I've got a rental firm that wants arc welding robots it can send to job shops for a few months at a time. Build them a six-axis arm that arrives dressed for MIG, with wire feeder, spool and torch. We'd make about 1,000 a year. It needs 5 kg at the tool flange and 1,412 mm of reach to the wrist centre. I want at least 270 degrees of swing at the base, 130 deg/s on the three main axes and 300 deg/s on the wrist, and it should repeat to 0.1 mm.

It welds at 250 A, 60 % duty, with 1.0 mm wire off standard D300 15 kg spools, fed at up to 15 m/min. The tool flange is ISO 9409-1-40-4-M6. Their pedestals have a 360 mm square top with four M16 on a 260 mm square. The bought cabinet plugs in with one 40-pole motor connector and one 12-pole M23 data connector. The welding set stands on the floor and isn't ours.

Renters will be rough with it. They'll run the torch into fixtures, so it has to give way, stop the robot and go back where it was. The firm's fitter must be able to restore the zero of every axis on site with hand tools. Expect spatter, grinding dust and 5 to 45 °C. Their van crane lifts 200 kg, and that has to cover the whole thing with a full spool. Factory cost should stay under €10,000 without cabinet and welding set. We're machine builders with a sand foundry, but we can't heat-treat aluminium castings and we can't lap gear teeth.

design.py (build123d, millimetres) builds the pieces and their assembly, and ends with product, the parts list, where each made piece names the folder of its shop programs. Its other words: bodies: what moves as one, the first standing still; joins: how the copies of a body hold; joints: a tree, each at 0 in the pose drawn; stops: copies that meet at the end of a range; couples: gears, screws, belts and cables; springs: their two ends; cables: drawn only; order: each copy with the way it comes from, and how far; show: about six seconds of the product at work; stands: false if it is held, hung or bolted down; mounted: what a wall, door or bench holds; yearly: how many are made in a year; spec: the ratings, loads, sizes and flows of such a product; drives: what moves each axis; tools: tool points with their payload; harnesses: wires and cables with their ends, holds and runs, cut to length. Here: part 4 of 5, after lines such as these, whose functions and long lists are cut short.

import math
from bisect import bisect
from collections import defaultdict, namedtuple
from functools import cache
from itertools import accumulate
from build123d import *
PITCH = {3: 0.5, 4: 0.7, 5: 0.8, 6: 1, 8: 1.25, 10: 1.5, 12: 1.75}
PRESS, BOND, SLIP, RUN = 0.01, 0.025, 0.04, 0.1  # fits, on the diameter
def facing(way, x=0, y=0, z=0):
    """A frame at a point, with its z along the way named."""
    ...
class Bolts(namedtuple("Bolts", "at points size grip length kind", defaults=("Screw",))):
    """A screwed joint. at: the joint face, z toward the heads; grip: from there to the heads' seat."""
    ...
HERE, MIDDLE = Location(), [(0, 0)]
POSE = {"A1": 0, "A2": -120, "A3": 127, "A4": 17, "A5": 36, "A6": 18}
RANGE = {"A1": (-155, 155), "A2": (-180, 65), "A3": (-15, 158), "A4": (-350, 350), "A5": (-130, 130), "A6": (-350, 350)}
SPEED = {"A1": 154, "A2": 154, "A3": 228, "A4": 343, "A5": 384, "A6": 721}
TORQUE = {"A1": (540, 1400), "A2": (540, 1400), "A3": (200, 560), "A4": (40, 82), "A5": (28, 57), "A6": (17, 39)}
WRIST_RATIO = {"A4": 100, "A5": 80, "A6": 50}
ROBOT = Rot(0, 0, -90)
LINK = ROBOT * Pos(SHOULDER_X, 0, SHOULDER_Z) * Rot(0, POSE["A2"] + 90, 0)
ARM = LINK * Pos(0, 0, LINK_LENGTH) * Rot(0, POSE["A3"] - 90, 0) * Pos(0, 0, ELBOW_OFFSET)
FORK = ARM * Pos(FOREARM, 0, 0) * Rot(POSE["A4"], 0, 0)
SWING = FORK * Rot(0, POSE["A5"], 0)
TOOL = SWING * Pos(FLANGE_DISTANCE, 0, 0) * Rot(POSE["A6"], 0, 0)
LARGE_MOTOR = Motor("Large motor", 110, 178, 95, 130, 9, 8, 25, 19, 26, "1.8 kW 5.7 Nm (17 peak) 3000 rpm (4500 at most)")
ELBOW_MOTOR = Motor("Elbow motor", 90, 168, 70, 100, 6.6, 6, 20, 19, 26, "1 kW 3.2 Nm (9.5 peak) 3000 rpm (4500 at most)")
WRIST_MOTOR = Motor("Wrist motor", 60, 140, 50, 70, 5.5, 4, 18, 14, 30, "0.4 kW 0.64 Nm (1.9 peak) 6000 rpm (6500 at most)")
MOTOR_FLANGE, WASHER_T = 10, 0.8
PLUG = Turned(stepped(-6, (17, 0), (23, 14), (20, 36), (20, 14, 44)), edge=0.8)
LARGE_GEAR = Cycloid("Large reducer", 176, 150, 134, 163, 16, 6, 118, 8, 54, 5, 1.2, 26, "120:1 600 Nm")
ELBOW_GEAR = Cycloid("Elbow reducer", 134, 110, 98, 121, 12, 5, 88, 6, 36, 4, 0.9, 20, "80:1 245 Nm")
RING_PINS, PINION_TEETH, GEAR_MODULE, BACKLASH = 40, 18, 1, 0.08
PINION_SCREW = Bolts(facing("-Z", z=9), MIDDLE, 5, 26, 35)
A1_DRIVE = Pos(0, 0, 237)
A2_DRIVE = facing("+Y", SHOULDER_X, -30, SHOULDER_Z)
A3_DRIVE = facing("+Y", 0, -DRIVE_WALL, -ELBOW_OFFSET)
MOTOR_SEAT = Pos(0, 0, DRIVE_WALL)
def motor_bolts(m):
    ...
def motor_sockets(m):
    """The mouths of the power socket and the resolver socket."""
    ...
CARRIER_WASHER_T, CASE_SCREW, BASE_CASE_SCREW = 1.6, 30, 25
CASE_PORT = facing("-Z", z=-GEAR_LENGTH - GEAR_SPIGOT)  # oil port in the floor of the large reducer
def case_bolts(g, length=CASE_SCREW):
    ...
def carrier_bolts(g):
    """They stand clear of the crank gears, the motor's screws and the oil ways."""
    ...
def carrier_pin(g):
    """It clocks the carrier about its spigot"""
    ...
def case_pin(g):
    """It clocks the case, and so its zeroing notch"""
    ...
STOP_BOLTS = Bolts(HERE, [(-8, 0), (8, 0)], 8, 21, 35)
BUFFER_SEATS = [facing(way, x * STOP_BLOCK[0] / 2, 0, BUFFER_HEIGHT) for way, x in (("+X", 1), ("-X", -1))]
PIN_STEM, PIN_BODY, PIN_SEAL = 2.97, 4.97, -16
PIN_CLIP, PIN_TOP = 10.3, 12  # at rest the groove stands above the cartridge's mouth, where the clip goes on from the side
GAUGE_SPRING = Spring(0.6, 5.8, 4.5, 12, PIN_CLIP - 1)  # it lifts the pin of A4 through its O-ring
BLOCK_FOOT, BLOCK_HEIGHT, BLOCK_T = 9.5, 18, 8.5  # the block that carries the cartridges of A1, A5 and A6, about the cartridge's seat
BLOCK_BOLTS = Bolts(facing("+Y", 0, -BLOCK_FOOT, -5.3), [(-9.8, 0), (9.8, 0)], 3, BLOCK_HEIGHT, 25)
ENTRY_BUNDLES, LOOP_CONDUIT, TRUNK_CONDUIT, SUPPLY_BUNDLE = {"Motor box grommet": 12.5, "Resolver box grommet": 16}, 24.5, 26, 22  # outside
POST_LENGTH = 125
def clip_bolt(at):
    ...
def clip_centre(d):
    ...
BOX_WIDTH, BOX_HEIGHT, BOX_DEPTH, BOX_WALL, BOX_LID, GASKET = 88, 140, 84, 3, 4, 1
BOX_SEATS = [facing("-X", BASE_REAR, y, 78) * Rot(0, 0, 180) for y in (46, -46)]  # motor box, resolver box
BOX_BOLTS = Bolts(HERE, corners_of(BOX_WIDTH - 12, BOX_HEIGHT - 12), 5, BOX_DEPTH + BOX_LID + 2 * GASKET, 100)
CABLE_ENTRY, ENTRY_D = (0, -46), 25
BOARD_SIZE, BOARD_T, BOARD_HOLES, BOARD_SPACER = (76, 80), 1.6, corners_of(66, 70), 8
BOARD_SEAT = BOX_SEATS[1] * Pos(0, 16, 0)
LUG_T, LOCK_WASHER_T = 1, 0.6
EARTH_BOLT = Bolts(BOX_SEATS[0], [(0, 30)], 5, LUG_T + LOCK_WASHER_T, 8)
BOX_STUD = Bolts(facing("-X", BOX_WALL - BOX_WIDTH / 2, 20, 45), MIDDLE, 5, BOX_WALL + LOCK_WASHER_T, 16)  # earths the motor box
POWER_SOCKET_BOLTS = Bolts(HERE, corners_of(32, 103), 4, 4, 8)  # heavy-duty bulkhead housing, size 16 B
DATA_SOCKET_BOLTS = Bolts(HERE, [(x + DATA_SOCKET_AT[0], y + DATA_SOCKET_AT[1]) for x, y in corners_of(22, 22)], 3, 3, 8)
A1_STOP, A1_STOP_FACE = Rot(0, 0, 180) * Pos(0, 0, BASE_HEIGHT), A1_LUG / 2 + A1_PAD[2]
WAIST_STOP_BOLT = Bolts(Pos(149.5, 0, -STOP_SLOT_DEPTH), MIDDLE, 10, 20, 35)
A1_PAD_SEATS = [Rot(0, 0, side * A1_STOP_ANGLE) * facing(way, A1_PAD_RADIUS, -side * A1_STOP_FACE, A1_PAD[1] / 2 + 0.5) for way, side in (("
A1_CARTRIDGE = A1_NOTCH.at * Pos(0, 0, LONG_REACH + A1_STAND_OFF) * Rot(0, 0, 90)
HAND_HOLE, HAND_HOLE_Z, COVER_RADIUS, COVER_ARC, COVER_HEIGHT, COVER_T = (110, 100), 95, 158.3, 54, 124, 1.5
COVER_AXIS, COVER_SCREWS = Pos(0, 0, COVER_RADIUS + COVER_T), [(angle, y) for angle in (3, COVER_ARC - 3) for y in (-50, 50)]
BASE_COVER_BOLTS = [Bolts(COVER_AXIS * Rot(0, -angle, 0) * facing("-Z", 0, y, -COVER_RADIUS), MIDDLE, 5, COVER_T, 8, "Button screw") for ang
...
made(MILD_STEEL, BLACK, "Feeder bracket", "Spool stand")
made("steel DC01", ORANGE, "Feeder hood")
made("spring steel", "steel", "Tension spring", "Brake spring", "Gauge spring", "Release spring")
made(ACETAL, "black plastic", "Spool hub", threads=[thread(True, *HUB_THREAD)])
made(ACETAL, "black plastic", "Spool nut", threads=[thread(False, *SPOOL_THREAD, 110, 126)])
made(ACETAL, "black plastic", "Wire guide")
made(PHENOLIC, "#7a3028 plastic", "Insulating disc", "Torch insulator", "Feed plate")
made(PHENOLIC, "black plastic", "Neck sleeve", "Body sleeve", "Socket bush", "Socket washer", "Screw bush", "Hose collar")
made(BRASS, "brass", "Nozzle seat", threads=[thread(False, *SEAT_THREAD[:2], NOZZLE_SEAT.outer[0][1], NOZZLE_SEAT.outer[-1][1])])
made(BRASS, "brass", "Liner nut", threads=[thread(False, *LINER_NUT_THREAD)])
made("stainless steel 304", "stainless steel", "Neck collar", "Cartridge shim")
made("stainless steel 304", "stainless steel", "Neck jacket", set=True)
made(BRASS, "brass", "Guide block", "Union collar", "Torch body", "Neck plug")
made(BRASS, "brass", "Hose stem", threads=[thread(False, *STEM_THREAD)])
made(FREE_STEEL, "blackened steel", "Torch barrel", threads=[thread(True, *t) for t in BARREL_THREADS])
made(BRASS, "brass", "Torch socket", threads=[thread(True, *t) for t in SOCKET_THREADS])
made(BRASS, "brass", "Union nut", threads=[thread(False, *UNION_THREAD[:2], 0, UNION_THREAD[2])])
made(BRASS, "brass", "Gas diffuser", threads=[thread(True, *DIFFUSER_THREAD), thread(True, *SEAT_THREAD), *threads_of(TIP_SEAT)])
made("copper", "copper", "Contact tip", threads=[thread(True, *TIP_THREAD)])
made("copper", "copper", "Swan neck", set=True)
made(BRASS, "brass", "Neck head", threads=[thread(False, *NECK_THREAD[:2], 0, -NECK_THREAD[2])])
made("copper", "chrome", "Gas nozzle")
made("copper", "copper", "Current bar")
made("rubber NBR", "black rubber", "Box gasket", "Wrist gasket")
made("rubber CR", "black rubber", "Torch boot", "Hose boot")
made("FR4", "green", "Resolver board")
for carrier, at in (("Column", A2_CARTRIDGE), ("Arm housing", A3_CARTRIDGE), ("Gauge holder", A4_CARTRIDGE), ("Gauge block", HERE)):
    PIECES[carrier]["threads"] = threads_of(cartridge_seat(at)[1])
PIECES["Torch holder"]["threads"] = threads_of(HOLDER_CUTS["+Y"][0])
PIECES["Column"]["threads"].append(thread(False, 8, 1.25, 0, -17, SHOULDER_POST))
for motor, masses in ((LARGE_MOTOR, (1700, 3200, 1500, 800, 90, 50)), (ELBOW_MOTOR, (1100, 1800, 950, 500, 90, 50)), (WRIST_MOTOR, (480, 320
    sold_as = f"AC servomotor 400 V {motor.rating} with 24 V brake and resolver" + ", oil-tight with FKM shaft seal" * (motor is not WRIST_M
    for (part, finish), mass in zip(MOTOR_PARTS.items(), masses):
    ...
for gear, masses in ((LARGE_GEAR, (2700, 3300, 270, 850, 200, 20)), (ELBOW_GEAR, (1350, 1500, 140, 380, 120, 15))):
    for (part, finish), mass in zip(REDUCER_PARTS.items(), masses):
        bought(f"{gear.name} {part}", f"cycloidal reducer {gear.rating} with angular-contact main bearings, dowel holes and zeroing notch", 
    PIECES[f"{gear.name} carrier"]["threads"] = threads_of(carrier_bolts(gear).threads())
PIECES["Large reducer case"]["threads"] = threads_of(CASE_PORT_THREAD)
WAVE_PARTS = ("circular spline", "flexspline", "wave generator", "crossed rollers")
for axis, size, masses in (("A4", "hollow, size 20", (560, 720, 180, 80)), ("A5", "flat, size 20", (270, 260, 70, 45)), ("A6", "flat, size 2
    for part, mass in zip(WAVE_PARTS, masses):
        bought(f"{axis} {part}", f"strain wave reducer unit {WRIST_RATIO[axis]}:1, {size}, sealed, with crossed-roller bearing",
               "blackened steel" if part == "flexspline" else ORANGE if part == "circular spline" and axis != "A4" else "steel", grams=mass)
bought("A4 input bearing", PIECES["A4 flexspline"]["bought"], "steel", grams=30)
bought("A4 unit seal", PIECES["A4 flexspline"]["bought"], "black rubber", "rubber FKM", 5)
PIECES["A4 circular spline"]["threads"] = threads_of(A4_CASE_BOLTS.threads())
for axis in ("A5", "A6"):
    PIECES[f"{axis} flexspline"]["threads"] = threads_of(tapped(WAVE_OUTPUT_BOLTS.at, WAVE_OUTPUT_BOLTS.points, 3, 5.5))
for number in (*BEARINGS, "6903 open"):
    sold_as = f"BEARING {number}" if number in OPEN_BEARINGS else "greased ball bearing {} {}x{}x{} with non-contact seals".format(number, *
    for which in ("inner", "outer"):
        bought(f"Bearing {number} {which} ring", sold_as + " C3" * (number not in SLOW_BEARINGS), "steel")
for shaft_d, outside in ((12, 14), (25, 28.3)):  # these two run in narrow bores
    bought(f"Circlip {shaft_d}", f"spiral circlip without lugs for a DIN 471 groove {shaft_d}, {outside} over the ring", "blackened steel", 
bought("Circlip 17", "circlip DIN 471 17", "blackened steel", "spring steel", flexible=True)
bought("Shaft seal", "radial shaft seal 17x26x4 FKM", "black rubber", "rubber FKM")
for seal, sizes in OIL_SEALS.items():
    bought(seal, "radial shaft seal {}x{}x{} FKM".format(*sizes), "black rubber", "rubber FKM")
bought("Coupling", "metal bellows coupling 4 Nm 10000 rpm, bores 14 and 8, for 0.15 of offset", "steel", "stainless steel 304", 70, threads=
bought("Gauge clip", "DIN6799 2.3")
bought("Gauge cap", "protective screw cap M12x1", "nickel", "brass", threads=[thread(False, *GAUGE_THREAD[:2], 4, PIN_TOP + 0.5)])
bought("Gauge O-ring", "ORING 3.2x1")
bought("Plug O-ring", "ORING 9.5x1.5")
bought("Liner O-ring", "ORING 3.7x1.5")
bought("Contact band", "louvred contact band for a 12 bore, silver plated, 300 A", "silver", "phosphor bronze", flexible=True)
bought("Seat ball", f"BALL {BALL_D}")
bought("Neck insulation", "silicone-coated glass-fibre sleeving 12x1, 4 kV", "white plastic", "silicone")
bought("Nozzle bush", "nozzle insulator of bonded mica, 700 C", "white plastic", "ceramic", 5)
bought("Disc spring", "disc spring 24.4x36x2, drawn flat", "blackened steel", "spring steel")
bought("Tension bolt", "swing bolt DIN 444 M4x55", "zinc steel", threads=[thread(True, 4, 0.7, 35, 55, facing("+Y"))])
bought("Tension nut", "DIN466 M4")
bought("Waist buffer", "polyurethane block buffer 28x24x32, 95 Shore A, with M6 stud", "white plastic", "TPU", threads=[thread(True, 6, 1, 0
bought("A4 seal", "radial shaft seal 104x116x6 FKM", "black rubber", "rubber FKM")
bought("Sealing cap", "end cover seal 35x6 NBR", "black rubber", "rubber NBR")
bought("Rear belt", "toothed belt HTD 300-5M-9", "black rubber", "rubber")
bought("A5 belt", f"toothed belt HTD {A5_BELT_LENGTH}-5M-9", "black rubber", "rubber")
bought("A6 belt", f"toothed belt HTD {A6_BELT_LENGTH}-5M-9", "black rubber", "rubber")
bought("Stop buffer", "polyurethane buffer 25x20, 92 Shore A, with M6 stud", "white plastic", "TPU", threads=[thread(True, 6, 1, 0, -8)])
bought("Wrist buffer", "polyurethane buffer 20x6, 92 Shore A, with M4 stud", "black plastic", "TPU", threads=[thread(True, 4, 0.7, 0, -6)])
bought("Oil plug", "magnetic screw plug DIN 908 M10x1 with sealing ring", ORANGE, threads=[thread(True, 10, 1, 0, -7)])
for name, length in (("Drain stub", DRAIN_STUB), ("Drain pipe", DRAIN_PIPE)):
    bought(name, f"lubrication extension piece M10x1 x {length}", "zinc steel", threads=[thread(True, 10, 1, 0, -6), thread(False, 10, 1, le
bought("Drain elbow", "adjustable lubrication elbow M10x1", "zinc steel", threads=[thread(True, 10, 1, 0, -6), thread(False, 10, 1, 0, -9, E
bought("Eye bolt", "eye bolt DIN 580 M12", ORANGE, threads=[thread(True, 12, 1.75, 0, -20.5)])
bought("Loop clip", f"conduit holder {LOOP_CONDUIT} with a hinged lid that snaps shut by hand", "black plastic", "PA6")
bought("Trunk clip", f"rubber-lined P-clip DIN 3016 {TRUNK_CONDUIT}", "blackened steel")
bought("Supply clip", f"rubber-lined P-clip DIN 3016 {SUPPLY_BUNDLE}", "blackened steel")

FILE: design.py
bought("Board spacer", "hexagon spacer M3x8 male-female", "brass", "brass", threads=[thread(True, 3, 0.5, 0, -5), thread(False, 3, 0.5, BOARD_SPACER, 2)])
bought("Motor cable socket", "heavy-duty bulkhead connector 16 B, 40 poles 500 V 16 A", "grey paint", "aluminium", 230)
bought("Data cable socket", "M23 flange connector 12 poles", "nickel", "brass", 60)
bought("Motor plug", "M17 circular plug 7 poles 630 V 14 A, gland for 4.5 to 6.5", "chrome", "brass", 55, threads=[thread(True, 17, 1, 0, -6)])
bought("Sheathed motor plug", "M17 circular plug 7 poles 630 V 14 A, gland for 4.5 to 6.5, plastic sheathed", "black plastic", "brass", 55, threads=[thread(True, 17, 1, 0, -6)])
bought("Grooved pin", "half-length grooved pin ISO 8745 8x16", "steel")
bought("Washer M4", "ISO7089 M4")
bought("Washer M5", "ISO7089 M5")
bought("Lock washer M5", "serrated lock washer DIN 6798 A 5.3", "zinc steel", "spring steel")
bought("Nut M5", "ISO4032 M5")
bought("Nut M6", "ISO4035 M6")
for nut_size in (5, 6, 8):
    bought(f"Lock nut M{nut_size}", f"ISO7040 M{nut_size}")
bought("Nut M12", "ISO4035 M12x1.5")
bought("Nut M24", "panel nut M24x1.5", "brass", "brass", threads=[thread(False, 24, 1.5, 0, 8)])
bought("Clinch nut", "CLINCH M4")
bought("Friction washer", "fibre friction washer 13.5x25x2", "#6b4a2e plastic", "phenolic laminate")
PANEL_THREAD = [thread(True, 12, 1.5, 0, -12)]
bought("Panel socket", "M12 panel socket 6 poles 4 A", "nickel", "brass", threads=PANEL_THREAD)
bought("Current socket", "welding cable panel socket 35-50, 315 A", "black plastic", "brass", threads=[thread(True, 24, 1.5, 0, -SOCKET_SHANK), thread(False, *PLUG_CAM)])
bought("Current plug", "welding cable plug 35-50, 315 A, twist lock", "black rubber", "brass", 130, threads=[thread(True, *PLUG_CAM)])
bought("Control socket", "push-pull panel socket 8 poles 5 A", "nickel", "brass", threads=PANEL_THREAD)
bought("Air coupling", "self-closing bulkhead quick coupling for blow-out air", "brass", "brass", threads=PANEL_THREAD)
bought("Gas valve", "shielding gas solenoid valve 24 V 6 W", "black plastic", "brass", 130, threads=PANEL_THREAD)
FEED_MOTOR = "planetary gear motor 24 V 60 W 150 rpm 3 Nm with tachogenerator"
bought("Feed motor case", FEED_MOTOR, "zinc steel", grams=1050, threads=threads_of(FEED_MOTOR_BOLTS._replace(at=Pos(0, 0, -FEED_PLATE_T)).threads()))
bought("Feed motor shaft", FEED_MOTOR, "steel", grams=30)
bought("Insulating pillar", "standoff insulator 30x40 M6", "black plastic", "bakelite", 50, threads=threads_of(end_thread(PILLAR_HEIGHT, 6, 13)) + threads_of(end_thread(0, 6, 13, "-Z")))
bought("Knob", "wing screw M4x8", "black plastic", "PA6", 9, threads=[thread(True, 4, 0.7, 0, -8)])
bought("Impact switch", "inductive proximity switch M5x0.5 24 V, flush, range 0.8, two-wire, normally open, with lead", "black plastic", "brass",
       threads=[thread(True, *SWITCH_THREAD, SWITCH_END, SWITCH_FACE)])
bought("Switch nut", "ISO4035 M5x0.5")
for end in ("Torch", "Feeder"):
    bought(f"{end} hose cuff", f"{end.lower()} end of a torch cable 250 A with liner, gas way and control lead", "black rubber", "brass", 60)
PIECES["Feeder hose cuff"]["threads"] = [thread(True, *STEM_THREAD[:2], 0, -14)]
for name, bundle in ENTRY_BUNDLES.items():
    bought(name, f"split sealing grommet {bundle} for a hole of {ENTRY_D}", "black rubber", "rubber")
bought("Hose gland", "strain-relief gland M40x1.5 with a five-hole insert, for a hose of 36", "black plastic", "PA6", threads=[thread(True, 40, 1.5, 0, -14)])
bought("Nut M40", "gland lock nut M40x1.5", "grey plastic", "PA6", threads=[thread(False, 40, 1.5, 0, 7)])
bought("Spool", "D300 spool with 15 kg of welding wire 1.0", "black plastic", "PS", 750, prop=True)
bought("Wire coil", "D300 spool with 15 kg of welding wire 1.0", "steel", grams=15000, prop=True)

# ---------------------------------------------------------------- copies, joints and order of assembly

# Each belt is set to 35 N a span.
# Screws go in with thread locker, hubs that slide onto flats with retaining compound, and the faces of reducers, cartridges and
# motor plate get flange sealant round their screw holes; these films are not listed as joins
PLACES, BODIES = defaultdict(list), defaultdict(list)
JOINS, JOINTS, COUPLES, DRIVES, ORDER, PLUGS, CLIPS, SUPPLY_CLIPS = [], [], [], [], [], {}, {}, {}
BENCHES = [ORDER]
UP, DOWN = (0, 0, 1), (0, 0, -1)


def copy(piece, body, place):
    PLACES[piece].append(place)
    BODIES[body].append(f"{piece}-{len(PLACES[piece])}")
    return BODIES[body][-1]


def copies(piece, shape):
    return [place * shape for place in PLACES[piece]]


def put(names, frame, side=UP, travel=40, **how):
    BENCHES[-1].append({"put": list(names), **(how or {"from": way(frame, *side), "travel": travel})} if BENCHES[-1] else {"put": list(names)})


def fit(piece, body, place, side=UP, travel=40, **how):
    """One copy, which comes from a side of its own frame."""
    put([name := copy(piece, body, place)], place, side, travel, **how)
    return name


def start_group():
    BENCHES.append([])


def put_group(name, frame, side=UP, travel=60, **how):
    ORDER.append({"group": name, "steps": BENCHES.pop()})
    put(["@" + name], frame, side, travel, **how)


def screw(bolts, body, frame, travel=5, washer=0, **how):
    """washer: the thickness of a captive washer."""
    size = f"M{bolts.size}x{bolts.length}"
    if washer:
        bought(piece := f"{bolts.kind} {size} captive", f"socket {bolts.kind.lower()} {size} class 10.9 with captive washer of 300 HV, ISO 10644", "blackened steel",
               threads=[thread(True, bolts.size, PITCH[bolts.size], -washer, -bolts.length)])
    else:
        bought(piece := f"{bolts.kind} {size}", {"Screw": "ISO4762", "Button screw": "ISO7380", "Set screw": "ISO4026"}[bolts.kind] + " " + size)
    put(names := [copy(piece, body, frame * bolts.at * Pos(x, y, bolts.grip + washer)) for x, y in bolts.points], frame * bolts.at, UP, bolts.length + travel, **how)
    return names


def dowel(pins, body, frame, tight_in):
    bought(piece := f"Dowel {pins.d}x{pins.length}", f"ISO2338 {pins.d}x{pins.length}")
    put(names := [copy(piece, body, frame * pins.at * Pos(x, y, -pins.length / 2)) for x, y in pins.points], frame * pins.at, UP, pins.length + 10)
    JOINS.extend([name, tight_in, "press"] for name in names)


def diamond_pin(pins, body, frame, tight_in, head=UP, about=(0, 0), head_first=False):
    """It clocks a piece about a spigot or a dowel. Its lands bear across the line to that, so their distance needs no close tolerance."""
    bought(piece := f"Diamond pin {pins.d}x{pins.length}", f"straight diamond locating pin {pins.d}x{pins.length}, hardened, press-fit shank r6, head g6", "steel")
    centre = Vector(pins.points[-1])
    place = frame * pins.at * Location(Plane(centre, x_dir=centre - Vector(about), z_dir=head)) * Pos(0, 0, -pins.length / 2)
    JOINS.append([fit(piece, body, place, DOWN if head_first else UP, pins.length + 10), tight_in, "press"])


def set_screw(body, frame, z, flat):
    screw(Bolts(facing("+X", flat, 0, z), MIDDLE, 4, 6, 6, "Set screw"), body, frame, 8)


def bearing(number, outer_body, inner_body, place, side=UP, travel=60):
    put(rings := [copy(f"Bearing {number} outer ring", outer_body, place), copy(f"Bearing {number} inner ring", inner_body, place)], place, side, travel)
    return rings


def seat(housing, shaft, *bearings, outside="press", inside="press"):
    for outer, inner in bearings:
        JOINS.extend([[outer, housing, outside], [inner, shaft, inside]])


def hinge(moves, on, frame, name=None, **more):
    JOINTS.append({"name": name or moves, "type": "hinge", "on": on, "moves": moves, "at": point(frame), "axis": way(frame), **more})


def main_axis(name, moves, on, frame):
    hinge(moves, on, frame, name, range=[limit - POSE[name] for limit in RANGE[name]])


def couple(follows, drive, between, **how):
    COUPLES.append({"follows": follows, "drive": drive, "between": between, **how})


def fit_motor(axis, m, body, place, **more):
    """A servomotor starts a group. Gives its rotor."""
    _, front, _, rear, *_ = motor_inside(m)
    fixed = [copy(f"{m.name} {part}", body, place) for part in ("case", "stator", "brake", "resolver")]
    fixed += [copy(f"{m.name} bearing", body, place * Pos(0, 0, z)) for z in (front[0], rear[0])]
    if m is not WRIST_MOTOR:
        fixed.append(copy(f"{m.name} seal", body, place))
    rotor = copy(f"{m.name} rotor", f"{axis} rotor", place * more.pop("turned", HERE))
    start_group()
    put([*fixed, rotor], place)
    hinge(f"{axis} rotor", more.pop("on", body), place * Pos(0, 0, front[1] - 5))
    DRIVES.append({"joint": axis, "by": [fixed[1], rotor], "rated": TORQUE[axis][0], "peak": TORQUE[axis][1], "speed": SPEED[axis], "brake": True, **more})
    PLUGS[axis] = (fixed[0], body, [place * at for at in motor_sockets(m)])
    return rotor


def fit_cycloid(axis, g, casting, case_body, carrier_body, drive, sense, in_port=(), screw_length=CASE_SCREW):
    """in_port: the pieces that are screwed into its oil port on the bench, with their places."""
    diamond_pin(case_pin(g), case_body, drive, casting)
    case, carrier = copy(f"{g.name} case", case_body, drive), copy(f"{g.name} carrier", carrier_body, drive)
    rings = [copy(f"{g.name} bearing", case_body, drive * Pos(0, 0, z)) for z in MAIN_BEARINGS] + [copy(f"{g.name} seal", case_body, drive)]
    cranks, discs = [], []
    for k, centre in enumerate(crank_centres(g), 1):
        cranks.append(copy(f"{g.name} crank", f"{axis} crank {k}", drive * Pos(*centre)))
        hinge(f"{axis} crank {k}", carrier_body, drive * Pos(*centre, -23))
        couple(f"{axis} crank {k}", axis, [cranks[-1], case if sense > 0 else carrier], ratio=sense * RING_PINS, unit=True)
    for k, (side, z) in enumerate(zip((1, -1), DISC_LEVELS), 1):
        place = drive * Pos(side * g.throw, 0, z)
        discs.append(copy(f"{g.name} disc", f"{axis} disc {k}", place * Rot(0, 0, 90 - 90 * side)))
        hinge(f"{axis} disc {k}", f"{axis} crank 1", place * Pos(*crank_centres(g)[0], 5))
        couple(f"{axis} disc {k}", f"{axis} crank 1", [discs[-1], cranks[0]], ratio=-1, unit=True)
    start_group()
    put([case, carrier, *rings, *cranks, *discs], drive)
    for piece, place in in_port:
        fit(piece, case_body, place)
    put_group(f"{axis} reducer", drive, UP, 120)
    JOINS.append([rings[-1], case, "press"])
    screw(case_bolts(g, screw_length), case_body, drive)
    return cranks[0]


def fit_main_motor(axis, m, g, body, drive, crank):
    screw(carrier_bolts(g), body, drive, washer=CARRIER_WASHER_T)
    fit_motor(axis, m, body, drive * MOTOR_SEAT)
    fit(f"{m.name} O-ring", body, drive * MOTOR_SEAT * Pos(0, 0, 0.8), DOWN)
    pinion = fit("Input pinion", f"{axis} rotor", drive, DOWN)
    screw(PINION_SCREW, f"{axis} rotor", drive)
    put_group(f"{axis} motor", drive, UP, 230 if axis == "A1" else 150)
    screw(motor_bolts(m), body, drive * MOTOR_SEAT)
    couple(f"{axis} rotor", f"{axis} crank 1", [pinion, crank], ratio=-g.teeth / PINION_TEETH)


def fit_stop(body, place, buffer):
    start_group()
    block = fit("Stop block", body, place)
    for at in BUFFER_SEATS:
        fit(buffer, body, place * at)
    put_group(block.lower(), place)
    screw(STOP_BOLTS, body, place)


def fit_clip(hold, piece, body, place, travel=20, length=12, holds=CLIPS):
    d = {"Loop clip": LOOP_CONDUIT, "Trunk clip": TRUNK_CONDUIT, "Supply clip": SUPPLY_BUNDLE}[piece]
    holds[hold] = {"by": fit(piece, body, place, travel=travel), "at": point(place, *clip_centre(d)), "along": way(place, 1, 0, 0)}
    screw(clip_bolt(HERE)._replace(length=length), body, place, travel)


def fit_all(piece, body, frame, seats):
    for at in seats:
        fit(piece, body, frame * at, travel=20)


def fit_zeroing(axis, body, place, pin="Long gauge pin"):
    start_group()
    fit("Zeroing cartridge", body, place)
    fit(pin, body, place, DOWN)
    if axis == "A4":  # this pin passes the wall of an oil chamber
        fit("Gauge O-ring", body, place * Pos(0, 0, PIN_SEAL), DOWN)
    fit("Gauge spring", body, place * Pos(0, 0, PIN_CLIP - GAUGE_SPRING.fitted))
    fit("Gauge clip", body, place * Pos(0, 0, PIN_CLIP), (-1, 0, 0), 15)
    fit("Gauge cap", body, place)
    put_group(f"{axis} cartridge", place, UP, 30)


def fit_gauge_block(axis, body, place, bolts=BLOCK_BOLTS, **pin):
    fit("Gauge block", body, place, (0, 1, 0))
    screw(bolts, body, place)
    fit_zeroing(axis, body, place, **pin)


def fit_cartridge(gear_piece, housing_body, gear_body, frame, turned, sealed=True):
    """A mitre gear in its cartridge starts a group. Gives both. A cartridge with oil on both sides has no seal, and open bearings."""
    start_group()
    gear = fit(gear_piece, gear_body, frame * turned)
    inner = bearing("6803", housing_body, gear_body, frame * Pos(0, 0, MITRE_SEAT), UP, 80)
    start_group()
    cartridge = fit("Bearing cartridge", housing_body, frame)
    if sealed:
        JOINS.append([fit("Shaft seal", housing_body, frame * Pos(0, 0, 34)), cartridge, "press"])
    fit("Cartridge shim", housing_body, frame * CARTRIDGE_BOLTS.at, DOWN)
    put_group(cartridge.lower(), frame, UP, 80)
    outer = bearing("6903" if sealed else "6903 open", housing_body, gear_body, frame * Pos(0, 0, 38))
    seat(cartridge, gear, inner, outer, outside="glue")
    return cartridge, gear


def fit_wave_unit(axis, case_body, output_body, input_body, frame, output_frame, input_frame, side=UP):
    parts = [copy(f"{axis} {part}", body, at) for part, body, at in zip(WAVE_PARTS, (case_body, output_body, input_body, case_body), (frame, output_frame, input_frame, frame))]
    put(parts, frame, side)
    return parts


def fit_tensioner(axis, centres, length, level, pulley, belt):
    """A toothed pulley on two bearings and an eccentric bush, set and locked."""
    place, body = FORK * TENSIONER_SEAT * Pos(0, 0, level), f"{axis} tensioner"
    roller = place * Rot(0, 0, bush_setting(centres, length)) * Pos(ECCENTRICITY, 0, 0)
    start_group()
    bush = fit("Eccentric bush", "fork", roller)
    rings = [bearing("6801", body, "fork", roller * Pos(0, 0, ROLLER_Z + z), DOWN) for z in (5, 0)]
    seat(tension_pulley := fit("Tension pulley", body, roller), bush, *rings, outside="glue")
    put_group(body, place)
    fit("Nut M6", "fork", place * Pos(0, 0, BUSH_TOP))
    hinge(body, "fork", roller * Pos(0, 0, ROLLER_Z + 5))
    couple(body, f"{axis} cross gear", [tension_pulley, pulley], belt=belt)


def fit_rim(body, frame):
    frame = frame * Pos(0, 0, RUN)
    fit("Pulley rim", body, frame)
    screw(Bolts(HERE, MIDDLE, 4, PULLEY_RIM.t, 10, "Button screw"), body, frame)


# Base and A1
base = fit("Base", "base", ROBOT)
for hold, at in zip(("floor left", "floor right"), FLOOR_CLIPS):
    fit_clip(hold, "Loop clip", "base", ROBOT * at, 200)
main_axis("A1", "column", "base", ROBOT * A1_DRIVE * Pos(0, 0, -24))
main_axis("A2", "link", "column", ROBOT * A2_DRIVE * Pos(0, 0, -24))
main_axis("A3", "arm", "link", ARM * A3_DRIVE * Pos(0, 0, -24))
main_axis("A4", "fork", "arm", ARM * facing("+X", A4_SEAT + 19))
main_axis("A5", "swing", "fork", FORK * A5_UNIT)
main_axis("A6", "flange", "swing", SWING * A6_UNIT)
a1_crank = fit_cycloid("A1", LARGE_GEAR, base, "base", "column", ROBOT * A1_DRIVE, -1,
                       [("Drain stub", ROBOT * A1_DRIVE * CASE_PORT), ("Drain elbow", ROBOT * DRAIN_ELBOW)], BASE_CASE_SCREW)
fit("Drain pipe", "base", ROBOT * DRAIN, travel=DRAIN_PIPE + 20)
fit_all("Oil plug", "base", ROBOT, [DRAIN_PLUG])
start_group()
column = fit("Column", "column", ROBOT)
for at in (A1_DRIVE, A2_DRIVE):
    diamond_pin(carrier_pin(LARGE_GEAR), "column", ROBOT * at, column, DOWN)
for hold, at in zip(("column left", "column right"), COLUMN_CLIPS):
    fit_clip(hold, "Loop clip", "column", ROBOT * at)
fit_all("Oil plug", "column", ROBOT, COLUMN_PLUGS)
fit("Eye bolt", "column", ROBOT * EYE_SEAT * Rot(0, 0, 25))
fit("Gauge block", "column", ROBOT * A1_CARTRIDGE, (0, 1, 0))
screw(BLOCK_BOLTS, "column", ROBOT * A1_CARTRIDGE)
put_group("column", ROBOT)
fit_main_motor("A1", LARGE_MOTOR, LARGE_GEAR, "column", ROBOT * A1_DRIVE, a1_crank)
start_group()
fit("Waist stop", "base", ROBOT * A1_STOP)
fit_all("Waist buffer", "base", ROBOT * A1_STOP, A1_PAD_SEATS)
put_group("waist stop", ROBOT)
screw(WAIST_STOP_BOLT, "base", ROBOT * A1_STOP)
fit_zeroing("A1", "column", ROBOT * A1_CARTRIDGE)

# Link arm and A2
start_group()
link_arm = fit("Link arm", "link", LINK)
JOINS.append([fit("Rating plate", "link", LINK * RATING_SEAT), link_arm, "glue"])
a2_crank = fit_cycloid("A2", LARGE_GEAR, link_arm, "link", "column", ROBOT * A2_DRIVE, 1, [("Oil plug", ROBOT * A2_DRIVE * CASE_PORT)])
a3_crank = fit_cycloid("A3", ELBOW_GEAR, link_arm, "link", "arm", ARM * A3_DRIVE, -1)
for at, buffer in zip(LINK_STOPS, ("Waist buffer", "Stop buffer")):
    fit_stop("link", LINK * at, buffer)
for hold, at in zip(("link low", "link high"), LINK_CLIPS):
    fit_clip(hold, "Trunk clip", "link", LINK * at)
put_group("link", ROBOT * A2_DRIVE, DOWN, 130)
fit_main_motor("A2", LARGE_MOTOR, LARGE_GEAR, "column", ROBOT * A2_DRIVE, a2_crank)
fit_zeroing("A2", "column", ROBOT * A2_CARTRIDGE, "Short gauge pin")
fit("Harness post", "column", ROBOT * SHOULDER_POST)
fit_clip("shoulder", "Trunk clip", "column", ROBOT * SHOULDER_POST * Pos(0, 0, POST_LENGTH) * Rot(0, 0, 130))

# Arm housing and A3
start_group()
arm_housing = fit("Arm housing", "arm", ARM)
diamond_pin(carrier_pin(ELBOW_GEAR), "arm", ARM * A3_DRIVE, arm_housing, DOWN)
fit_all("Oil plug", "arm", ARM, A3_PLUGS)
put_group("arm", ARM * A3_DRIVE, UP, 100)
fit_main_motor("A3", ELBOW_MOTOR, ELBOW_GEAR, "arm", ARM * A3_DRIVE, a3_crank)
fit_zeroing("A3", "arm", ARM * A3_CARTRIDGE, "Short gauge pin")

# The three forearm shafts go in from behind as one set
ALONG_ARM = ARM * facing("+X")
ALONG_FORK = ALONG_ARM * Rot(0, 0, POSE["A4"])
start_group()
outer_shaft = fit("Outer shaft", "outer shaft", ALONG_ARM)
for z in (7, 0):
    _, inner_ring = bearing("6805", "arm", "outer shaft", ALONG_ARM * Pos(0, 0, BULKHEAD[0] + z), DOWN)
    JOINS.append([inner_ring, outer_shaft, "press"])
fit("Bearing retainer", "arm", ARM * ARM_RETAINER)
outer_pulley = fit("Outer shaft pulley", "outer shaft", ALONG_ARM, DOWN)
set_screw("outer shaft", ALONG_ARM, OUTER_PULLEY.set_screw[0], OUTER_SHAFT.flats / 2)
middle_bearing = bearing("6802", "outer shaft", "middle shaft", ALONG_ARM * Pos(0, 0, OUTER_PULLEY.face[1]), DOWN)
start_group()
middle_shaft = fit("Middle shaft", "middle shaft", ALONG_FORK)
start_group()
inner_shaft = fit("Inner shaft", "A6 rotor", ALONG_FORK)
front_steady = bearing("MR128", "middle shaft", "A6 rotor", ALONG_ARM * Pos(0, 0, FRONT_STEADY), UP, 180)
put_group("inner shaft", ALONG_ARM, UP, 640)
rear_steady = bearing("MR128", "middle shaft", "A6 rotor", ALONG_ARM * facing("-Z", z=REAR_STEADY), UP, 160)
seat(middle_shaft, inner_shaft, front_steady, rear_steady, outside="glue")
JOINS.append([fit("Tube liner", "middle shaft", ALONG_FORK, DOWN, 50), middle_shaft, "glue"])
seat(outer_shaft, middle_shaft, bearing("6702", "outer shaft", "middle shaft", ALONG_ARM * Pos(0, 0, FRONT_STEADY), UP, 180), outside="glue")
put_group("middle shaft", ALONG_ARM, UP, 580)
seat(outer_pulley, middle_shaft, middle_bearing, outside="glue")
middle_pulley = fit("Middle shaft pulley", "middle shaft", ALONG_FORK, DOWN, 60)
set_screw("middle shaft", ALONG_FORK, MIDDLE_PULLEY.set_screw[0], MIDDLE_SHAFT.flats / 2)
inner_bearing = bearing("688", "middle shaft", "A6 rotor", ALONG_ARM * Pos(0, 0, MIDDLE_PULLEY.blank.outer[0][1]), DOWN)
seat(middle_pulley, inner_shaft, inner_bearing, outside="glue")
put_group("shaft set", ALONG_ARM, DOWN, 660)
screw(RETAINER_BOLTS, "arm", ARM * ARM_RETAINER)
dowel(NOSE_PIN, "arm", ALONG_ARM, arm_housing)

# Wrist: the fork with its two input gears. Fork and swing housing are two sealed oil chambers; A4 turns the swing housing's plug up to fill it.
HALF_TOOTH = Rot(0, 0, 180 / MITRE_TEETH)
start_group()
fork = fit("Fork", "fork", FORK)
input_gears = []
for piece, body, x, number, shoulder, side in (("A6 input gear", "A6 rotor", A6_CROSS, "6801", MITRE_SEAT, DOWN), ("A5 input gear", "middle shaft", A5_CROSS, "6805", A5_INPUT_SEAT, UP)):
    apex, (clip, _, width) = FORK * facing("-X", x), BEARINGS[number]
    start_group()
    input_gears.append(fit(piece, body, apex))
    if body == "middle shaft":
        JOINS.append([fit("Inner shaft seal", body, apex * Pos(0, 0, MITRE_FACE), DOWN), input_gears[-1], "press"])
        JOINS.append([fit("Input gear seal", "fork", apex * Pos(0, 0, MITRE_SEAT)), fork, "press"])
    seat(fork, input_gears[-1], *[bearing(number, "fork", body, apex * Pos(0, 0, shoulder + k * width)) for k in (0, 1)])
    fit(f"Circlip {clip}", body, apex * Pos(0, 0, shoulder + 2 * width + SLIP))
    put_group(piece, apex, side, 180)
fit("Bearing retainer", "fork", FORK * FORK_RETAINER)
screw(RETAINER_BOLTS, "fork", FORK * FORK_RETAINER)

JOINS.append([fit("Sealing cap", "fork", FORK * facing("+X", -75.5), travel=130), fork, "press"])
fit_all("Oil plug", "fork", FORK, FORK_PLUGS.values())
fit_all("Wrist buffer", "fork", FORK, WRIST_PADS)

# The swing housing with the A6 and A5 reducers, which share its oil
start_group()
swing_housing = fit("Swing housing", "swing", SWING)
ALONG_SWING = SWING * facing("+X")
_, output_gear = fit_cartridge("A6 output gear", "swing", "A6 output gear", ALONG_SWING, HERE, sealed=False)
fit("Circlip 17", "A6 output gear", ALONG_SWING * Pos(0, 0, 45 + SLIP), travel=50)
put_group("A6 output gear", ALONG_SWING, UP, 90)
screw(CARTRIDGE_BOLTS, "swing", ALONG_SWING)
a6_unit = fit_wave_unit("A6", "swing", "flange", "A6 output gear", SWING * A6_UNIT, SWING * A6_UNIT * Rot(0, 0, POSE["A6"]), SWING * A6_UNIT)
BLOCK_POINTS = WAVE_CASE_BOLTS.points[5:7]
screw(WAVE_CASE_BOLTS._replace(points=[p for p in WAVE_CASE_BOLTS.points if p not in BLOCK_POINTS]), "swing", SWING * A6_UNIT)
fit_gauge_block("A6", "swing", SWING * A6_CARTRIDGE, Bolts(A6_CARTRIDGE.inverse() * A6_UNIT, BLOCK_POINTS, 3, WAVE_CASE_BOLTS.grip + BLOCK_HEIGHT, 30), pin="Short gauge pin")
OUTPUT_END = ALONG_SWING * Pos(0, 0, A6_OUTPUT_GEAR.flats[2])
screw(Bolts(HERE, MIDDLE, 4, 0, 10, "Button screw"), "A6 output gear", OUTPUT_END, 25, WASHER_T)
a5_unit = fit_wave_unit("A5", "swing", "fork", "A5 shaft", SWING * A5_UNIT, FORK * A5_UNIT, FORK * A5_UNIT)
screw(WAVE_CASE_BOLTS, "swing", SWING * A5_UNIT)
JOINS.append([fit("Trunnion seal", "swing", SWING * facing("-Y", y=-23)), swing_housing, "press"])
support_bearing = bearing("6807", "swing", "fork", SWING * facing("-Y", y=-27))
fit_all("Oil plug", "swing", SWING, [SWING_PLUG])
put_group("swing housing", FORK, (1, 0, 0), 120)

# Three cartridges go in through the belt case; the one on A5 is also the swing housing's trunnion
A5_CROSS_FRAME, A6_CROSS_FRAME, TRUNNION = (FORK * at for at in CROSS_SEATS)
IDLER = SWING * facing("-Y") * HALF_TOOTH
trunnion, idler_gear = fit_cartridge("A6 idler gear", "fork", "A6 idler gear", TRUNNION, TRUNNION.inverse() * IDLER)
seat(swing_housing, trunnion, support_bearing, inside="glue")  # it slides in with retaining compound, so no pressing force passes the balls
JOINS.append([fit("A5 shaft seal", "A6 idler gear", TRUNNION * Pos(0, 0, IDLER_END - 3)), idler_gear, "press"])
idler_pulley = fit("Idler pulley", "A6 idler gear", IDLER)
start_group()
a5_shaft = fit("A5 shaft", "A5 shaft", TRUNNION)
seat(idler_gear, a5_shaft, bearing("MR128", "A6 idler gear", "A5 shaft", TRUNNION * Pos(0, 0, MITRE_FACE), UP, 80), outside="glue")
put_group("A5 shaft", TRUNNION, DOWN, 80)
seat(idler_pulley, a5_shaft, bearing("608", "A6 idler gear", "A5 shaft", TRUNNION * Pos(0, 0, IDLER_BEARING)), outside="glue")
put_group("trunnion", TRUNNION, UP, 120)
screw(CARTRIDGE_BOLTS, "fork", TRUNNION)
GENERATOR_END = TRUNNION * A5_SHAFT_THREADS[1].at
screw(Bolts(HERE, MIDDLE, 4, 0, 10, "Button screw"), "A5 shaft", GENERATOR_END, 40, WASHER_T)
JOINS.append([fit("Pilot plug", "fork", FORK * A5_UNIT), fork, "press"])
diamond_pin(OUTPUT_PIN, "fork", FORK * A5_UNIT, fork, DOWN, head_first=True)
screw(WAVE_OUTPUT_BOLTS, "fork", FORK * A5_UNIT)
fit_gauge_block("A5", "fork", FORK * A5_CARTRIDGE)
_, a6_cross_gear = fit_cartridge("A6 cross gear", "fork", "A6 cross gear", A6_CROSS_FRAME, HALF_TOOTH)
put_group("A6 cross gear", A6_CROSS_FRAME, UP, 80)
screw(CARTRIDGE_BOLTS, "fork", A6_CROSS_FRAME)
_, a5_cross_gear = fit_cartridge("A5 cross gear", "fork", "A5 cross gear", A5_CROSS_FRAME, HALF_TOOTH)
put_group("A5 cross gear", A5_CROSS_FRAME, UP, 80)
screw(CARTRIDGE_BOLTS, "fork", A5_CROSS_FRAME)
fit("Tensioner post", "fork", FORK * TENSIONER_SEAT)
screw(TENSIONER_BOLTS, "fork", FORK * TENSIONER_SEAT)
a6_pulley = fit("Wrist pulley", "A6 cross gear", A6_CROSS_FRAME * HALF_TOOTH)
a6_belt = fit("A6 belt", "fork", A6_CROSS_FRAME * Pos(0, 0, WRIST_PULLEY.face[0] + 0.5))
fit_rim("A6 cross gear", A6_CROSS_FRAME * Pos(0, 0, WRIST_PULLEY.face[1]))
fit_tensioner("A6", -A6_CROSS, A6_BELT_LENGTH, 0, a6_pulley, a6_belt)
fit("Pulley spacer", "A5 cross gear", A5_CROSS_FRAME)
a5_pulleys = [fit("Wrist pulley", "A5 cross gear", A5_CROSS_FRAME * HALF_TOOTH * Pos(0, 0, BELT_STEP)), fit("A5 pulley", "A5 shaft", TRUNNION)]
a5_belt = fit("A5 belt", "fork", A5_CROSS_FRAME * Pos(0, 0, A5_PULLEY.face[0] + 0.5))
fit_rim("A5 cross gear", A5_CROSS_FRAME * Pos(0, 0, A5_PULLEY.face[1]))
fit_rim("A5 shaft", TRUNNION * Pos(0, 0, A5_PULLEY.face[1]))
fit_tensioner("A5", -A5_CROSS, A5_BELT_LENGTH, BELT_STEP, a5_pulleys[0], a5_belt)
fit("Wrist gasket", "fork", FORK * COVER_BOLTS.at)
fit("Wrist cover", "fork", FORK * COVER_BOLTS.at * Pos(0, 0, GASKET))
screw(COVER_BOLTS, "fork", FORK)

# The A4 unit closes the wrist, which then slides onto the shaft ends; each shaft is turned from behind until its flats enter
A4_UNIT = ALONG_ARM * Pos(0, 0, A4_SEAT)
diamond_pin(A4_OUTPUT_PIN, "fork", ALONG_FORK * Pos(0, 0, A4_SEAT), fork, DOWN)
a4_unit = fit_wave_unit("A4", "arm", "fork", "outer shaft", A4_UNIT, ALONG_FORK * Pos(0, 0, A4_SEAT), A4_UNIT, DOWN)
BENCHES[-1][-1]["put"] += [copy(part, "fork", A4_UNIT) for part in ("A4 input bearing", "A4 unit seal")]
screw(A4_OUTPUT_BOLTS, "fork", ALONG_FORK * Pos(0, 0, A4_SEAT))
start_group()
a4_housing = fit("A4 housing", "arm", ALONG_ARM)
JOINS.append([fit("A4 input seal", "arm", A4_UNIT * Pos(0, 0, -A4_INPUT_SEAL[2]), travel=50), a4_housing, "press"])
JOINS.append([fit("A4 seal", "arm", ALONG_ARM * Pos(0, 0, A4_FRONT - 7)), a4_housing, "press"])
fit("Gauge holder", "arm", ALONG_ARM * GAUGE_SEAT)
screw(GAUGE_BOLTS, "arm", ALONG_ARM * GAUGE_SEAT)
fit_all("Oil plug", "arm", ALONG_ARM, A4_PLUGS)
put_group("A4 housing", ALONG_ARM, DOWN)
screw(A4_CASE_BOLTS, "arm", A4_UNIT)
fit_zeroing("A4", "arm", ALONG_ARM * GAUGE_SEAT * A4_CARTRIDGE)
FLANGE_FACE = TOOL * facing("+X")
start_group()
tool_flange = fit("Tool flange", "flange", FLANGE_FACE * Pos(0, 0, -FLANGE_T))
dowel(TOOL_PIN, "flange", FLANGE_FACE, tool_flange)
diamond_pin(OUTPUT_PIN._replace(at=Pos(0, 0, -FLANGE_T)), "flange", FLANGE_FACE, tool_flange, DOWN)
put_group("tool flange", FLANGE_FACE, UP, 40)
screw(WAVE_OUTPUT_BOLTS._replace(at=Pos(0, 0, -FLANGE_T)), "flange", FLANGE_FACE)
put_group("wrist", ALONG_ARM, UP, 250)
for y, z in NOSE_BOLTS.points:
    screw(NOSE_BOLTS._replace(points=[(y, z)]), "arm", ARM, path=[[26 * v for v in way(ARM, -1, 0, 0)], [60 * v for v in way(ARM, 0, y, 0)]])

# Belts and wrist motors
MOTOR_FACE = ARM * PLATE_SEAT * Pos(0, 0, MOTOR_PLATE_T)
REAR_DRIVES = [("A4", -1, "outer shaft", outer_pulley, OUTER_PULLEY.face[1], Pos(0, 0, -40)), ("A5", 1, "middle shaft", middle_pulley, MIDDLE_PULLEY.face[1], Pos(0, 0, -24))]
rear_belts = [fit("Rear belt", "arm", ALONG_ARM * Pos(0, 0, plane + 0.5) * Rot(0, 0, 90 - 90 * side), DOWN) for _, side, _, _, plane, _ in REAR_DRIVES]
dowel(PLATE_PINS._replace(points=PLATE_PINS.points[:1]), "arm", ARM * PLATE_SEAT, arm_housing)
diamond_pin(PLATE_PINS, "arm", ARM * PLATE_SEAT, arm_housing, about=PLATE_PINS.points[0])
fit("Motor plate", "arm", ARM * PLATE_SEAT)
screw(PLATE_BOLTS, "arm", ARM * PLATE_SEAT)
for (axis, side, shaft_body, shaft_pulley, _, on_motor), belt in zip(REAR_DRIVES, rear_belts):
    place = MOTOR_FACE * Pos(side * MOTOR_PITCH, 0, 0)
    fit_motor(axis, WRIST_MOTOR, "arm", place, **({"with": "A4"} if axis == "A5" else {}))
    pulley = fit("Motor pulley" if axis == "A4" else "A5 motor pulley", f"{axis} rotor", place * on_motor, DOWN)
    set_screw(f"{axis} rotor", place * on_motor, MOTOR_PULLEY.set_screw[0], MOTOR_FLAT)
    put_group(f"{axis} motor", place)
    for x, y in motor_bolts(WRIST_MOTOR).points:  # each is laid into its channel from the side
        screw(motor_bolts(WRIST_MOTOR)._replace(points=[(x, y)]), "arm", place, washer=WASHER_T, path=[[20 * v for v in way(place)], [60 * v for v in way(place, 0, y, 0)]])
    couple(f"{axis} rotor", shaft_body, [pulley, shaft_pulley], belt=belt)
place = MOTOR_FACE * Pos(0, 0, SPACER_LENGTH)
# The A6 motor stands on the arm and turns with A5 as well as A4; its turns and the middle shaft's are counted from the fork
fit_motor("A6", WRIST_MOTOR, "arm", place, on="fork", turned=Rot(0, 0, -POSE["A4"]), **{"with": "A4"})
fit("Coupling", "A6 rotor", ALONG_FORK)
for (z, _), flat in zip(COUPLING_SCREWS, (MOTOR_FLAT, INNER_SHAFT.flats / 2)):
    set_screw("A6 rotor", ALONG_FORK, z, flat)
fit("Motor spacer", "arm", MOTOR_FACE, DOWN, 70)
put_group("A6 motor", place)
screw(SPACER_BOLTS, "arm", MOTOR_FACE)
fit_all("Oil plug", "arm", MOTOR_FACE, [SPACER_PLUG])
for at in BELT_WINDOWS:
    fit("Window cover", "arm", ARM * at, travel=20)
    screw(WINDOW_BOLTS, "arm", ARM * at)

hinge("outer shaft", "arm", ALONG_ARM * Pos(0, 0, BULKHEAD[0] + 7))
hinge("middle shaft", "fork", FORK * facing("-X", A5_CROSS - 25))
hinge("A5 cross gear", "fork", A5_CROSS_FRAME * Pos(0, 0, 30))
hinge("A6 cross gear", "fork", A6_CROSS_FRAME * Pos(0, 0, 30))
hinge("A5 shaft", "fork", TRUNNION * Pos(0, 0, -22))
hinge("A6 idler gear", "swing", TRUNNION * Pos(0, 0, 30))
hinge("A6 output gear", "swing", ALONG_SWING * Pos(0, 0, 30))
couple("outer shaft", "A4", [a4_unit[2], a4_unit[1]], ratio=-WRIST_RATIO["A4"], unit=True)
couple("A5 shaft", "A5", [a5_unit[2], a5_unit[0]], ratio=-WRIST_RATIO["A5"] - 1, unit=True)
couple("A5 cross gear", "A5 shaft", a5_pulleys, belt=a5_belt)
couple("middle shaft", "A5 cross gear", [input_gears[1], a5_cross_gear], ratio=-1)
couple("A6 output gear", "A6", [a6_unit[2], a6_unit[1]], ratio=-WRIST_RATIO["A6"], unit=True)
couple("A6 idler gear", "A6 output gear", [idler_gear, output_gear], ratio=-1)
couple("A6 cross gear", "A6 idler gear", [a6_pulley, idler_pulley], belt=a6_belt)
couple("A6 rotor", "A6 cross gear", [input_gears[0], a6_cross_gear], ratio=-1)

# Feeder bracket, harness holds, resolver board, plugs and boxes
FEEDER, BRACKET = ARM * FEEDER_AT, ARM * Pos(0, 0, ARM_TOP)
start_group()
fit("Feeder bracket", "arm", BRACKET)
fit("Harness post", "arm", ARM * ELBOW_POST)
fit("Lock nut M8", "arm", ARM * ELBOW_POST * facing("-Z", z=-BRACKET_T), travel=15)
put([copy("Insulating pillar", "arm", FEEDER * Pos(x, y, -PILLAR_HEIGHT)) for x, y in PILLARS], ARM)
screw(Bolts(facing("-Z", z=-PILLAR_HEIGHT), PILLARS, 6, BRACKET_T, 12), "arm", FEEDER)
fit_clip("elbow", "Trunk clip", "arm", ARM * ELBOW_POST * Pos(0, 0, POST_LENGTH) * Rot(0, 0, 6))
fit_clip("bracket", "Trunk clip", "arm", ARM * BRACKET_CLIP, length=16)
fit("Lock nut M6", "arm", ARM * BRACKET_CLIP * facing("-Z", z=-BRACKET_T))
LINE_SUPPORT = BRACKET * facing("-X", BRACKET_REAR - 2 * BRACKET_T, *LINE_AT)
UPPER_GLAND = LINE_SUPPORT * Rot(0, 0, 125)
upper_gland = fit("Hose gland", "arm", UPPER_GLAND)
fit("Nut M40", "arm", LINE_SUPPORT * facing("-Z", z=-BRACKET_T))
put_group("feeder bracket", ARM)
screw(BRACKET_BOLTS, "arm", ARM)
put([copy("Board spacer", "base", ROBOT * BOARD_SEAT * Pos(x, y)) for x, y in BOARD_HOLES], ROBOT * BOARD_SEAT)
resolver_board = fit("Resolver board", "base", ROBOT * BOARD_SEAT * Pos(0, 0, BOARD_SPACER))
screw(Bolts(Pos(0, 0, BOARD_SPACER), BOARD_HOLES, 3, BOARD_T, 6), "base", ROBOT * BOARD_SEAT)
fit("Lock washer M5", "base", ROBOT * EARTH_BOLT.at * Pos(*EARTH_BOLT.points[0], LUG_T))
earth_screw, = screw(EARTH_BOLT, "base", ROBOT)
MOTOR_ENDS = {}
for axis, (case, body, mouths) in PLUGS.items():
    for use, mouth in zip(("power", "resolver"), mouths):
        MOTOR_ENDS[f"{axis} {use}"] = {"on": case, "drawn": fit("Sheathed motor plug" if axis in ("A2", "A3") else "Motor plug", body, mouth, travel=15), "by": "M17 7", "keyed": f"{use} coding, marked {axis}",
                                        "at": point(mouth, z=PLUG.outer[-1][1]), "out": way(mouth)}
base_sockets = []
STUD = ROBOT * BOX_SEATS[0] * Pos(0, 0, GASKET) * BOX_STUD.at
STUD_LUG = STUD * facing("-Z", z=-4.7)
for at, lid, piece, bolts in zip(BOX_SEATS, ("Motor box lid", "Resolver box lid"), ("Motor cable socket", "Data cable socket"), (POWER_SOCKET_BOLTS, DATA_SOCKET_BOLTS)):
    entry = ROBOT * at * Pos(*CABLE_ENTRY)
    JOINS.append([grommet := fit(lid.replace("lid", "grommet"), "base", entry, travel=15), base, "press"])
    CLIPS[lid.lower().removesuffix(" lid")] = {"by": grommet, "at": point(entry, z=-4), "along": way(entry)}
    fit("Box gasket", "base", ROBOT * at)
    if lid == "Motor box lid":
        start_group()
        fit("Motor box", "base", ROBOT * at * Pos(0, 0, GASKET))
        fit("Lock washer M5", "base", STUD * Pos(0, 0, BOX_WALL))
        box_stud, = screw(BOX_STUD._replace(at=HERE), "base", STUD)
        for part, place in (("Nut M5", STUD * facing("-Z")), ("Lock washer M5", STUD_LUG * Pos(0, 0, LUG_T)), ("Nut M5", STUD_LUG * Pos(0, 0, LUG_T + LOCK_WASHER_T))):
            fit(part, "base", place, travel=20)
        put_group("motor box", ROBOT * at)
    else:
        fit("Junction box", "base", ROBOT * at * Pos(0, 0, GASKET))
    fit("Box gasket", "base", ROBOT * at * Pos(0, 0, GASKET + BOX_DEPTH))
    start_group()
    fit(lid, "base", ROBOT * at * Pos(0, 0, BOX_BOLTS.grip - BOX_LID))
    base_sockets.append(fit(piece, "base", ROBOT * at * Pos(0, 0, BOX_BOLTS.grip)))
    screw(bolts, "base", ROBOT * at * Pos(0, 0, BOX_BOLTS.grip))
    put_group(lid.lower(), ROBOT * at)
    screw(BOX_BOLTS, "base", ROBOT * at)
for at in BASE_COVERS:
    put([copy("Base cover", "base", ROBOT * at)], ROBOT * at * COVER_AXIS * Rot(0, -COVER_ARC / 2, 0), DOWN)
    for bolt in BASE_COVER_BOLTS:
        screw(bolt, "base", ROBOT * at)

# Wire feeder
FEED = FEEDER * FEED_FRAME
ROLL = FEED * Pos(*ROLL_AT)
TORCH_OUTLET = FEEDER * facing("+X", TRAY_END + BUSH_FLANGE, WIRE_Y, WIRE_Z)
CURRENT_INLET = FEEDER * facing("-X", -TRAY_END - BUSH_FLANGE, *CURRENT_AT)
WALL_NUT = facing("-Z", z=-BUSH_FLANGE - TRAY_T - BAR_GAP)
start_group()
feeder_tray = fit("Feeder tray", "arm", FEEDER)
KNOB_SEATS = [facing(side, x, sign * FEEDER_WIDTH / 2, KNOB_Z) for side, sign in (("+Y", 1), ("-Y", -1)) for x in KNOBS]
for at in KNOB_SEATS:
    JOINS.append([fit("Clinch nut", "arm", FEEDER * at * facing("-Z", z=-HOOD_T - TRAY_T), travel=10), feeder_tray, "press"])
for y, z in PANEL_BOLTS.points:
    JOINS.append([fit("Clinch nut", "arm", FEEDER * PANEL_BOLTS.at * facing("-Z", y, z, -TRAY_T), travel=10), feeder_tray, "press"])
screw(PANEL_BOLTS, "arm", FEEDER)
FITTINGS = {}
for name, piece, side, (y, z) in (("sensor", "Panel socket", 1, SENSOR_AT), ("air out", "Air coupling", 1, AIR_OUT_AT), ("control", "Control socket", -1, CONTROL_AT),
                                  ("air in", "Air coupling", -1, AIR_IN_AT), ("inlet", "Wire guide", -1, (WIRE_Y, WIRE_Z))):
    at = FEEDER * facing("+X" if side > 0 else "-X", side * TRAY_END, y, z)
    FITTINGS[name] = fit(piece, "arm", at), at
    fit("Nut M12", "arm", at * facing("-Z", z=-TRAY_T))
VALVE = FEEDER * facing("+X", TRAY_T - TRAY_END, *VALVE_AT) * Rot(0, 0, -90)
gas_valve = fit("Gas valve", "arm", VALVE)
fit("Nut M12", "arm", VALVE * facing("-Z", z=-TRAY_T))
for at in (TORCH_OUTLET, CURRENT_INLET):
    fit("Socket bush", "arm", at * Pos(0, 0, -BUSH_FLANGE))
    fit("Socket washer", "arm", at * Pos(0, 0, -BUSH_FLANGE), DOWN)
    fit("Nut M24", "arm", at * WALL_NUT)
fit("Current bar", "arm", FEEDER * BAR_FRAME, DOWN, 110)
torch_socket = fit("Torch socket", "arm", TORCH_OUTLET, travel=60)
current_socket = fit("Current socket", "arm", CURRENT_INLET)
for at in (TORCH_OUTLET, CURRENT_INLET):
    fit("Disc spring", "arm", at * WALL_NUT * Pos(0, 0, PANEL_NUT_T + BAR_T))
    fit("Nut M24", "arm", at * WALL_NUT * Pos(0, 0, PANEL_NUT_T + BAR_T + DISC_SPRING_T))
fit("Liner O-ring", "arm", TORCH_OUTLET * Pos(0, 0, -49.35), DOWN)
fit("Liner nut", "arm", TORCH_OUTLET, DOWN)
start_group()
fit("Feed plate", "arm", FEED)
put(feed_motor := [copy("Feed motor case", "arm", ROLL), copy("Feed motor shaft", "feed roll", ROLL)], FEED, DOWN)
screw(FEED_MOTOR_BOLTS, "arm", FEED)
feed_roll = fit("Feed roll", "feed roll", ROLL)
set_screw("feed roll", ROLL, ROLL_SCREW[0], 4)
PRESSER, TENSION, BOLT_PIVOT = FEED * PRESSER_BOLT.at, FEED * TENSION_SEAT, FEED * Pos(TENSION_X, TENSION_Y, TENSION_Z)
guide_blocks = [fit("Guide block", "arm", FEED * at) for at in GUIDE_PLACES]
tension_bolt = fit("Tension bolt", "tension bolt", BOLT_PIVOT, (0, 1, 0))
for at in GUIDE_PLACES:
    screw(GUIDE_BOLTS, "arm", FEED * at)
    screw(Bolts(LINER_SCREW, MIDDLE, 4, -0.5, 6, "Set screw"), "arm", FEED * at)
start_group()
pressure_lever = fit("Pressure lever", "pressure lever", FEED)
presser_bush = fit("Presser bush", "pressure lever", PRESSER)
presser = bearing("6200", "pressure roll", "pressure lever", PRESSER * Pos(0, 0, 0.5))
JOINS.append([presser[1], presser_bush, "press"])
screw(PRESSER_BOLT, "pressure lever", FEED)
put_group("pressure lever", FEED, (0, 1, 0))
fit("Pivot bush", "arm", FEED * Pos(*PIVOT_AT))
screw(PIVOT_BOLT, "arm", FEED)
fit("Washer M5", "arm", FEED * PIVOT_BOLT.at, DOWN, 15)
fit("Lock nut M5", "arm", FEED * PIVOT_BOLT.at * facing("-Z"), travel=15)
tension_washer = fit("Washer M4", "tension bolt", TENSION)
fit("Tension spring", "tension bolt", TENSION * Pos(0, 0, WASHER_T))
fit("Tension nut", "tension bolt", TENSION * Pos(0, 0, WASHER_T + TENSION_SPRING.fitted))
put_group("feed drive", FEEDER, path=[[20 * v for v in way(FEEDER, -1, 0, 0)], [150 * v for v in way(FEEDER)]])

screw(FEED_BOLTS, "arm", FEEDER)
put_group("feeder", ARM)
screw(Bolts(HERE, PILLARS, 6, TRAY_T, 12), "arm", FEEDER)
current_plug = fit("Current plug", "arm", CURRENT_INLET)
fit("Feeder hood", "arm", FEEDER * facing("-Z", z=FEEDER_HEIGHT), DOWN, 170)
fit_all("Knob", "arm", FEEDER, KNOB_SEATS[:2])
for at in KNOB_SEATS[2:]:
    screw(Bolts(at, MIDDLE, 4, 0, 10, "Button screw"), "arm", FEEDER)
hinge("feed roll", "arm", ROLL * Pos(0, 0, -15))
hinge("tension bolt", "arm", BOLT_PIVOT, range=[0, BOLT_SWINGS], holds_by=[tension_washer, pressure_lever])
hinge("pressure lever", "arm", FEED * Pos(*PIVOT_AT, 4), range=[-LEVER_OPENS, 0], after={"tension bolt": BOLT_SWINGS})
hinge("pressure roll", "pressure lever", PRESSER * Pos(0, 0, 5))
couple("pressure roll", "feed roll", [presser[0], feed_roll], friction=True)
DRIVES.append({"joint": "feed roll", "by": feed_motor, "rated": 3, "peak": 6, "speed": 900, "brake": False})

# Spool stand
STAND = ROBOT * STAND_FRAME
SPOOL = STAND * Pos(*SPOOL_AT, STAND_T)
GUIDE_SEATS = [STAND * facing("+Y", x, STAND_TOP + 2 * STAND_T, z) for x, z, _ in WIRE_GUIDES]
start_group()
fit("Spool stand", "column", STAND)
fit("Spool spindle", "column", SPOOL)
screw(SPINDLE_BOLT, "column", SPOOL)
fit("Wire guide", "column", GUIDE_SEATS[0])
lower_gland = fit("Hose gland", "column", GUIDE_SEATS[1])
for at, nut in zip(GUIDE_SEATS, ("Nut M12", "Nut M40")):
    fit(nut, "column", at * facing("-Z", z=-STAND_T))
for hold, at in zip(("stand high", "stand low"), STAND_CLIPS):
    fit_clip(hold, "Supply clip", "column", STAND * facing("-Z", *at) * Rot(0, 0, -90), length=16, holds=SUPPLY_CLIPS)
    fit("Lock nut M6", "column", STAND * Pos(*at, STAND_T))
put_group("spool stand", STAND)
screw(STAND_BOLTS, "column", ROBOT)
start_group()
spool_hub = fit("Spool hub", "spool", SPOOL)
JOINS.append([fit("Grooved pin", "spool", SPOOL * Pos(*SPOOL_PIN[0], 4)), spool_hub, "press"])
put_group("spool hub", SPOOL, UP, 110)
friction_washer = fit("Friction washer", "column", SPOOL * Pos(0, 0, 70), travel=70)
fit("Brake spring", "column", SPOOL * Pos(0, 0, 72), travel=70)
fit("Spring cup", "column", SPOOL, travel=70)
screw(BRAKE_BOLT, "column", SPOOL)
put([copy(piece, "spool", SPOOL * Pos(0, 0, SPOOL_Z)) for piece in ("Spool", "Wire coil")], SPOOL, UP, 130)
fit("Spool nut", "spool", SPOOL)
hinge("spool", "column", SPOOL * Pos(0, 0, 40), holds_by=[friction_washer, spool_hub])

# Torch
TORCH = FLANGE_FACE * Pos(0, TORCH_OFFSET, 0)
TIP = TORCH * NECK_TIP
NECK_END_FRAME, HOSE_END_FRAME = TORCH * NECK_UNION, TORCH * HOSE_UNION


def screw_insulated(bolts, frame):
    put(bushes := [copy("Screw bush", "flange", frame * bolts.at * Pos(x, y, bolts.grip)) for x, y in bolts.points], frame * bolts.at)
    JOINS.extend([bush, torch_bracket, "press"] for bush in bushes)
    screw(bolts._replace(grip=bolts.grip + BUSH_HEAD), "flange", frame, washer=WASHER_M6_T)


def fit_contacts(frame):
    fit("Contact band", "torch", frame * Pos(0, 0, PLUG_NOSE + PLUG_BAND[0]), DOWN)
    fit("Plug O-ring", "torch", frame * Pos(0, 0, PLUG_NOSE + PLUG_SEAL), DOWN)


def fit_union(tube, collar, join, body, frame):
    """A union nut goes onto a tube, and then its collar."""
    fit("Union nut", body, frame, DOWN, 60)
    JOINS.append([name := fit(collar, body, frame, DOWN, 60), tube, join])
    return name


dowel(BRACKET_PIN, "flange", FLANGE_FACE, fit("Insulating disc", "flange", FLANGE_FACE))
torch_bracket = fit("Torch bracket", "flange", TOOL, (1, 0, 0))
screw_insulated(TOOL_BOLTS, FLANGE_FACE)
fit("Torch insulator", "flange", TOOL * Pos(HOLDER_X, 0, BRACKET_TOP))
start_group()
torch_holder = fit("Torch holder", "flange", TORCH)
for x, y in BALLS:
    JOINS.append([fit("Seat ball", "flange", TORCH * Pos(x, y, HOLDER_SEAT + BALL_SUNK), DOWN, 50), torch_holder, "press"])
start_group()
torch_barrel = fit("Torch barrel", "torch", TORCH)
JOINS.append([body_sleeve := fit("Body sleeve", "torch", TORCH, travel=140), torch_barrel, "glue"])
JOINS.append([fit("Torch body", "torch", TORCH, travel=140), body_sleeve, "glue"])
put_group("torch body", TORCH, DOWN, 130)
release_piston = fit("Release piston", "torch", TORCH, DOWN, 70)
release_spring = fit("Release spring", "flange", TORCH * Pos(0, 0, HOLDER_REAR + 1), DOWN, 70)
holder_cap = fit("Holder cap", "flange", TORCH, DOWN)
screw(CAP_BOLTS, "flange", TORCH)
JOINS.append([fit("Torch boot", "flange", TORCH, travel=60), torch_holder, "press"])
impact_switch = fit("Impact switch", "flange", TORCH * SWITCH_SEAT)
fit("Switch nut", "flange", TORCH * SWITCH_SEAT)
put_group("torch holder", TORCH, (0, 1, 0))
screw_insulated(HOLDER_BOLTS, TOOL)
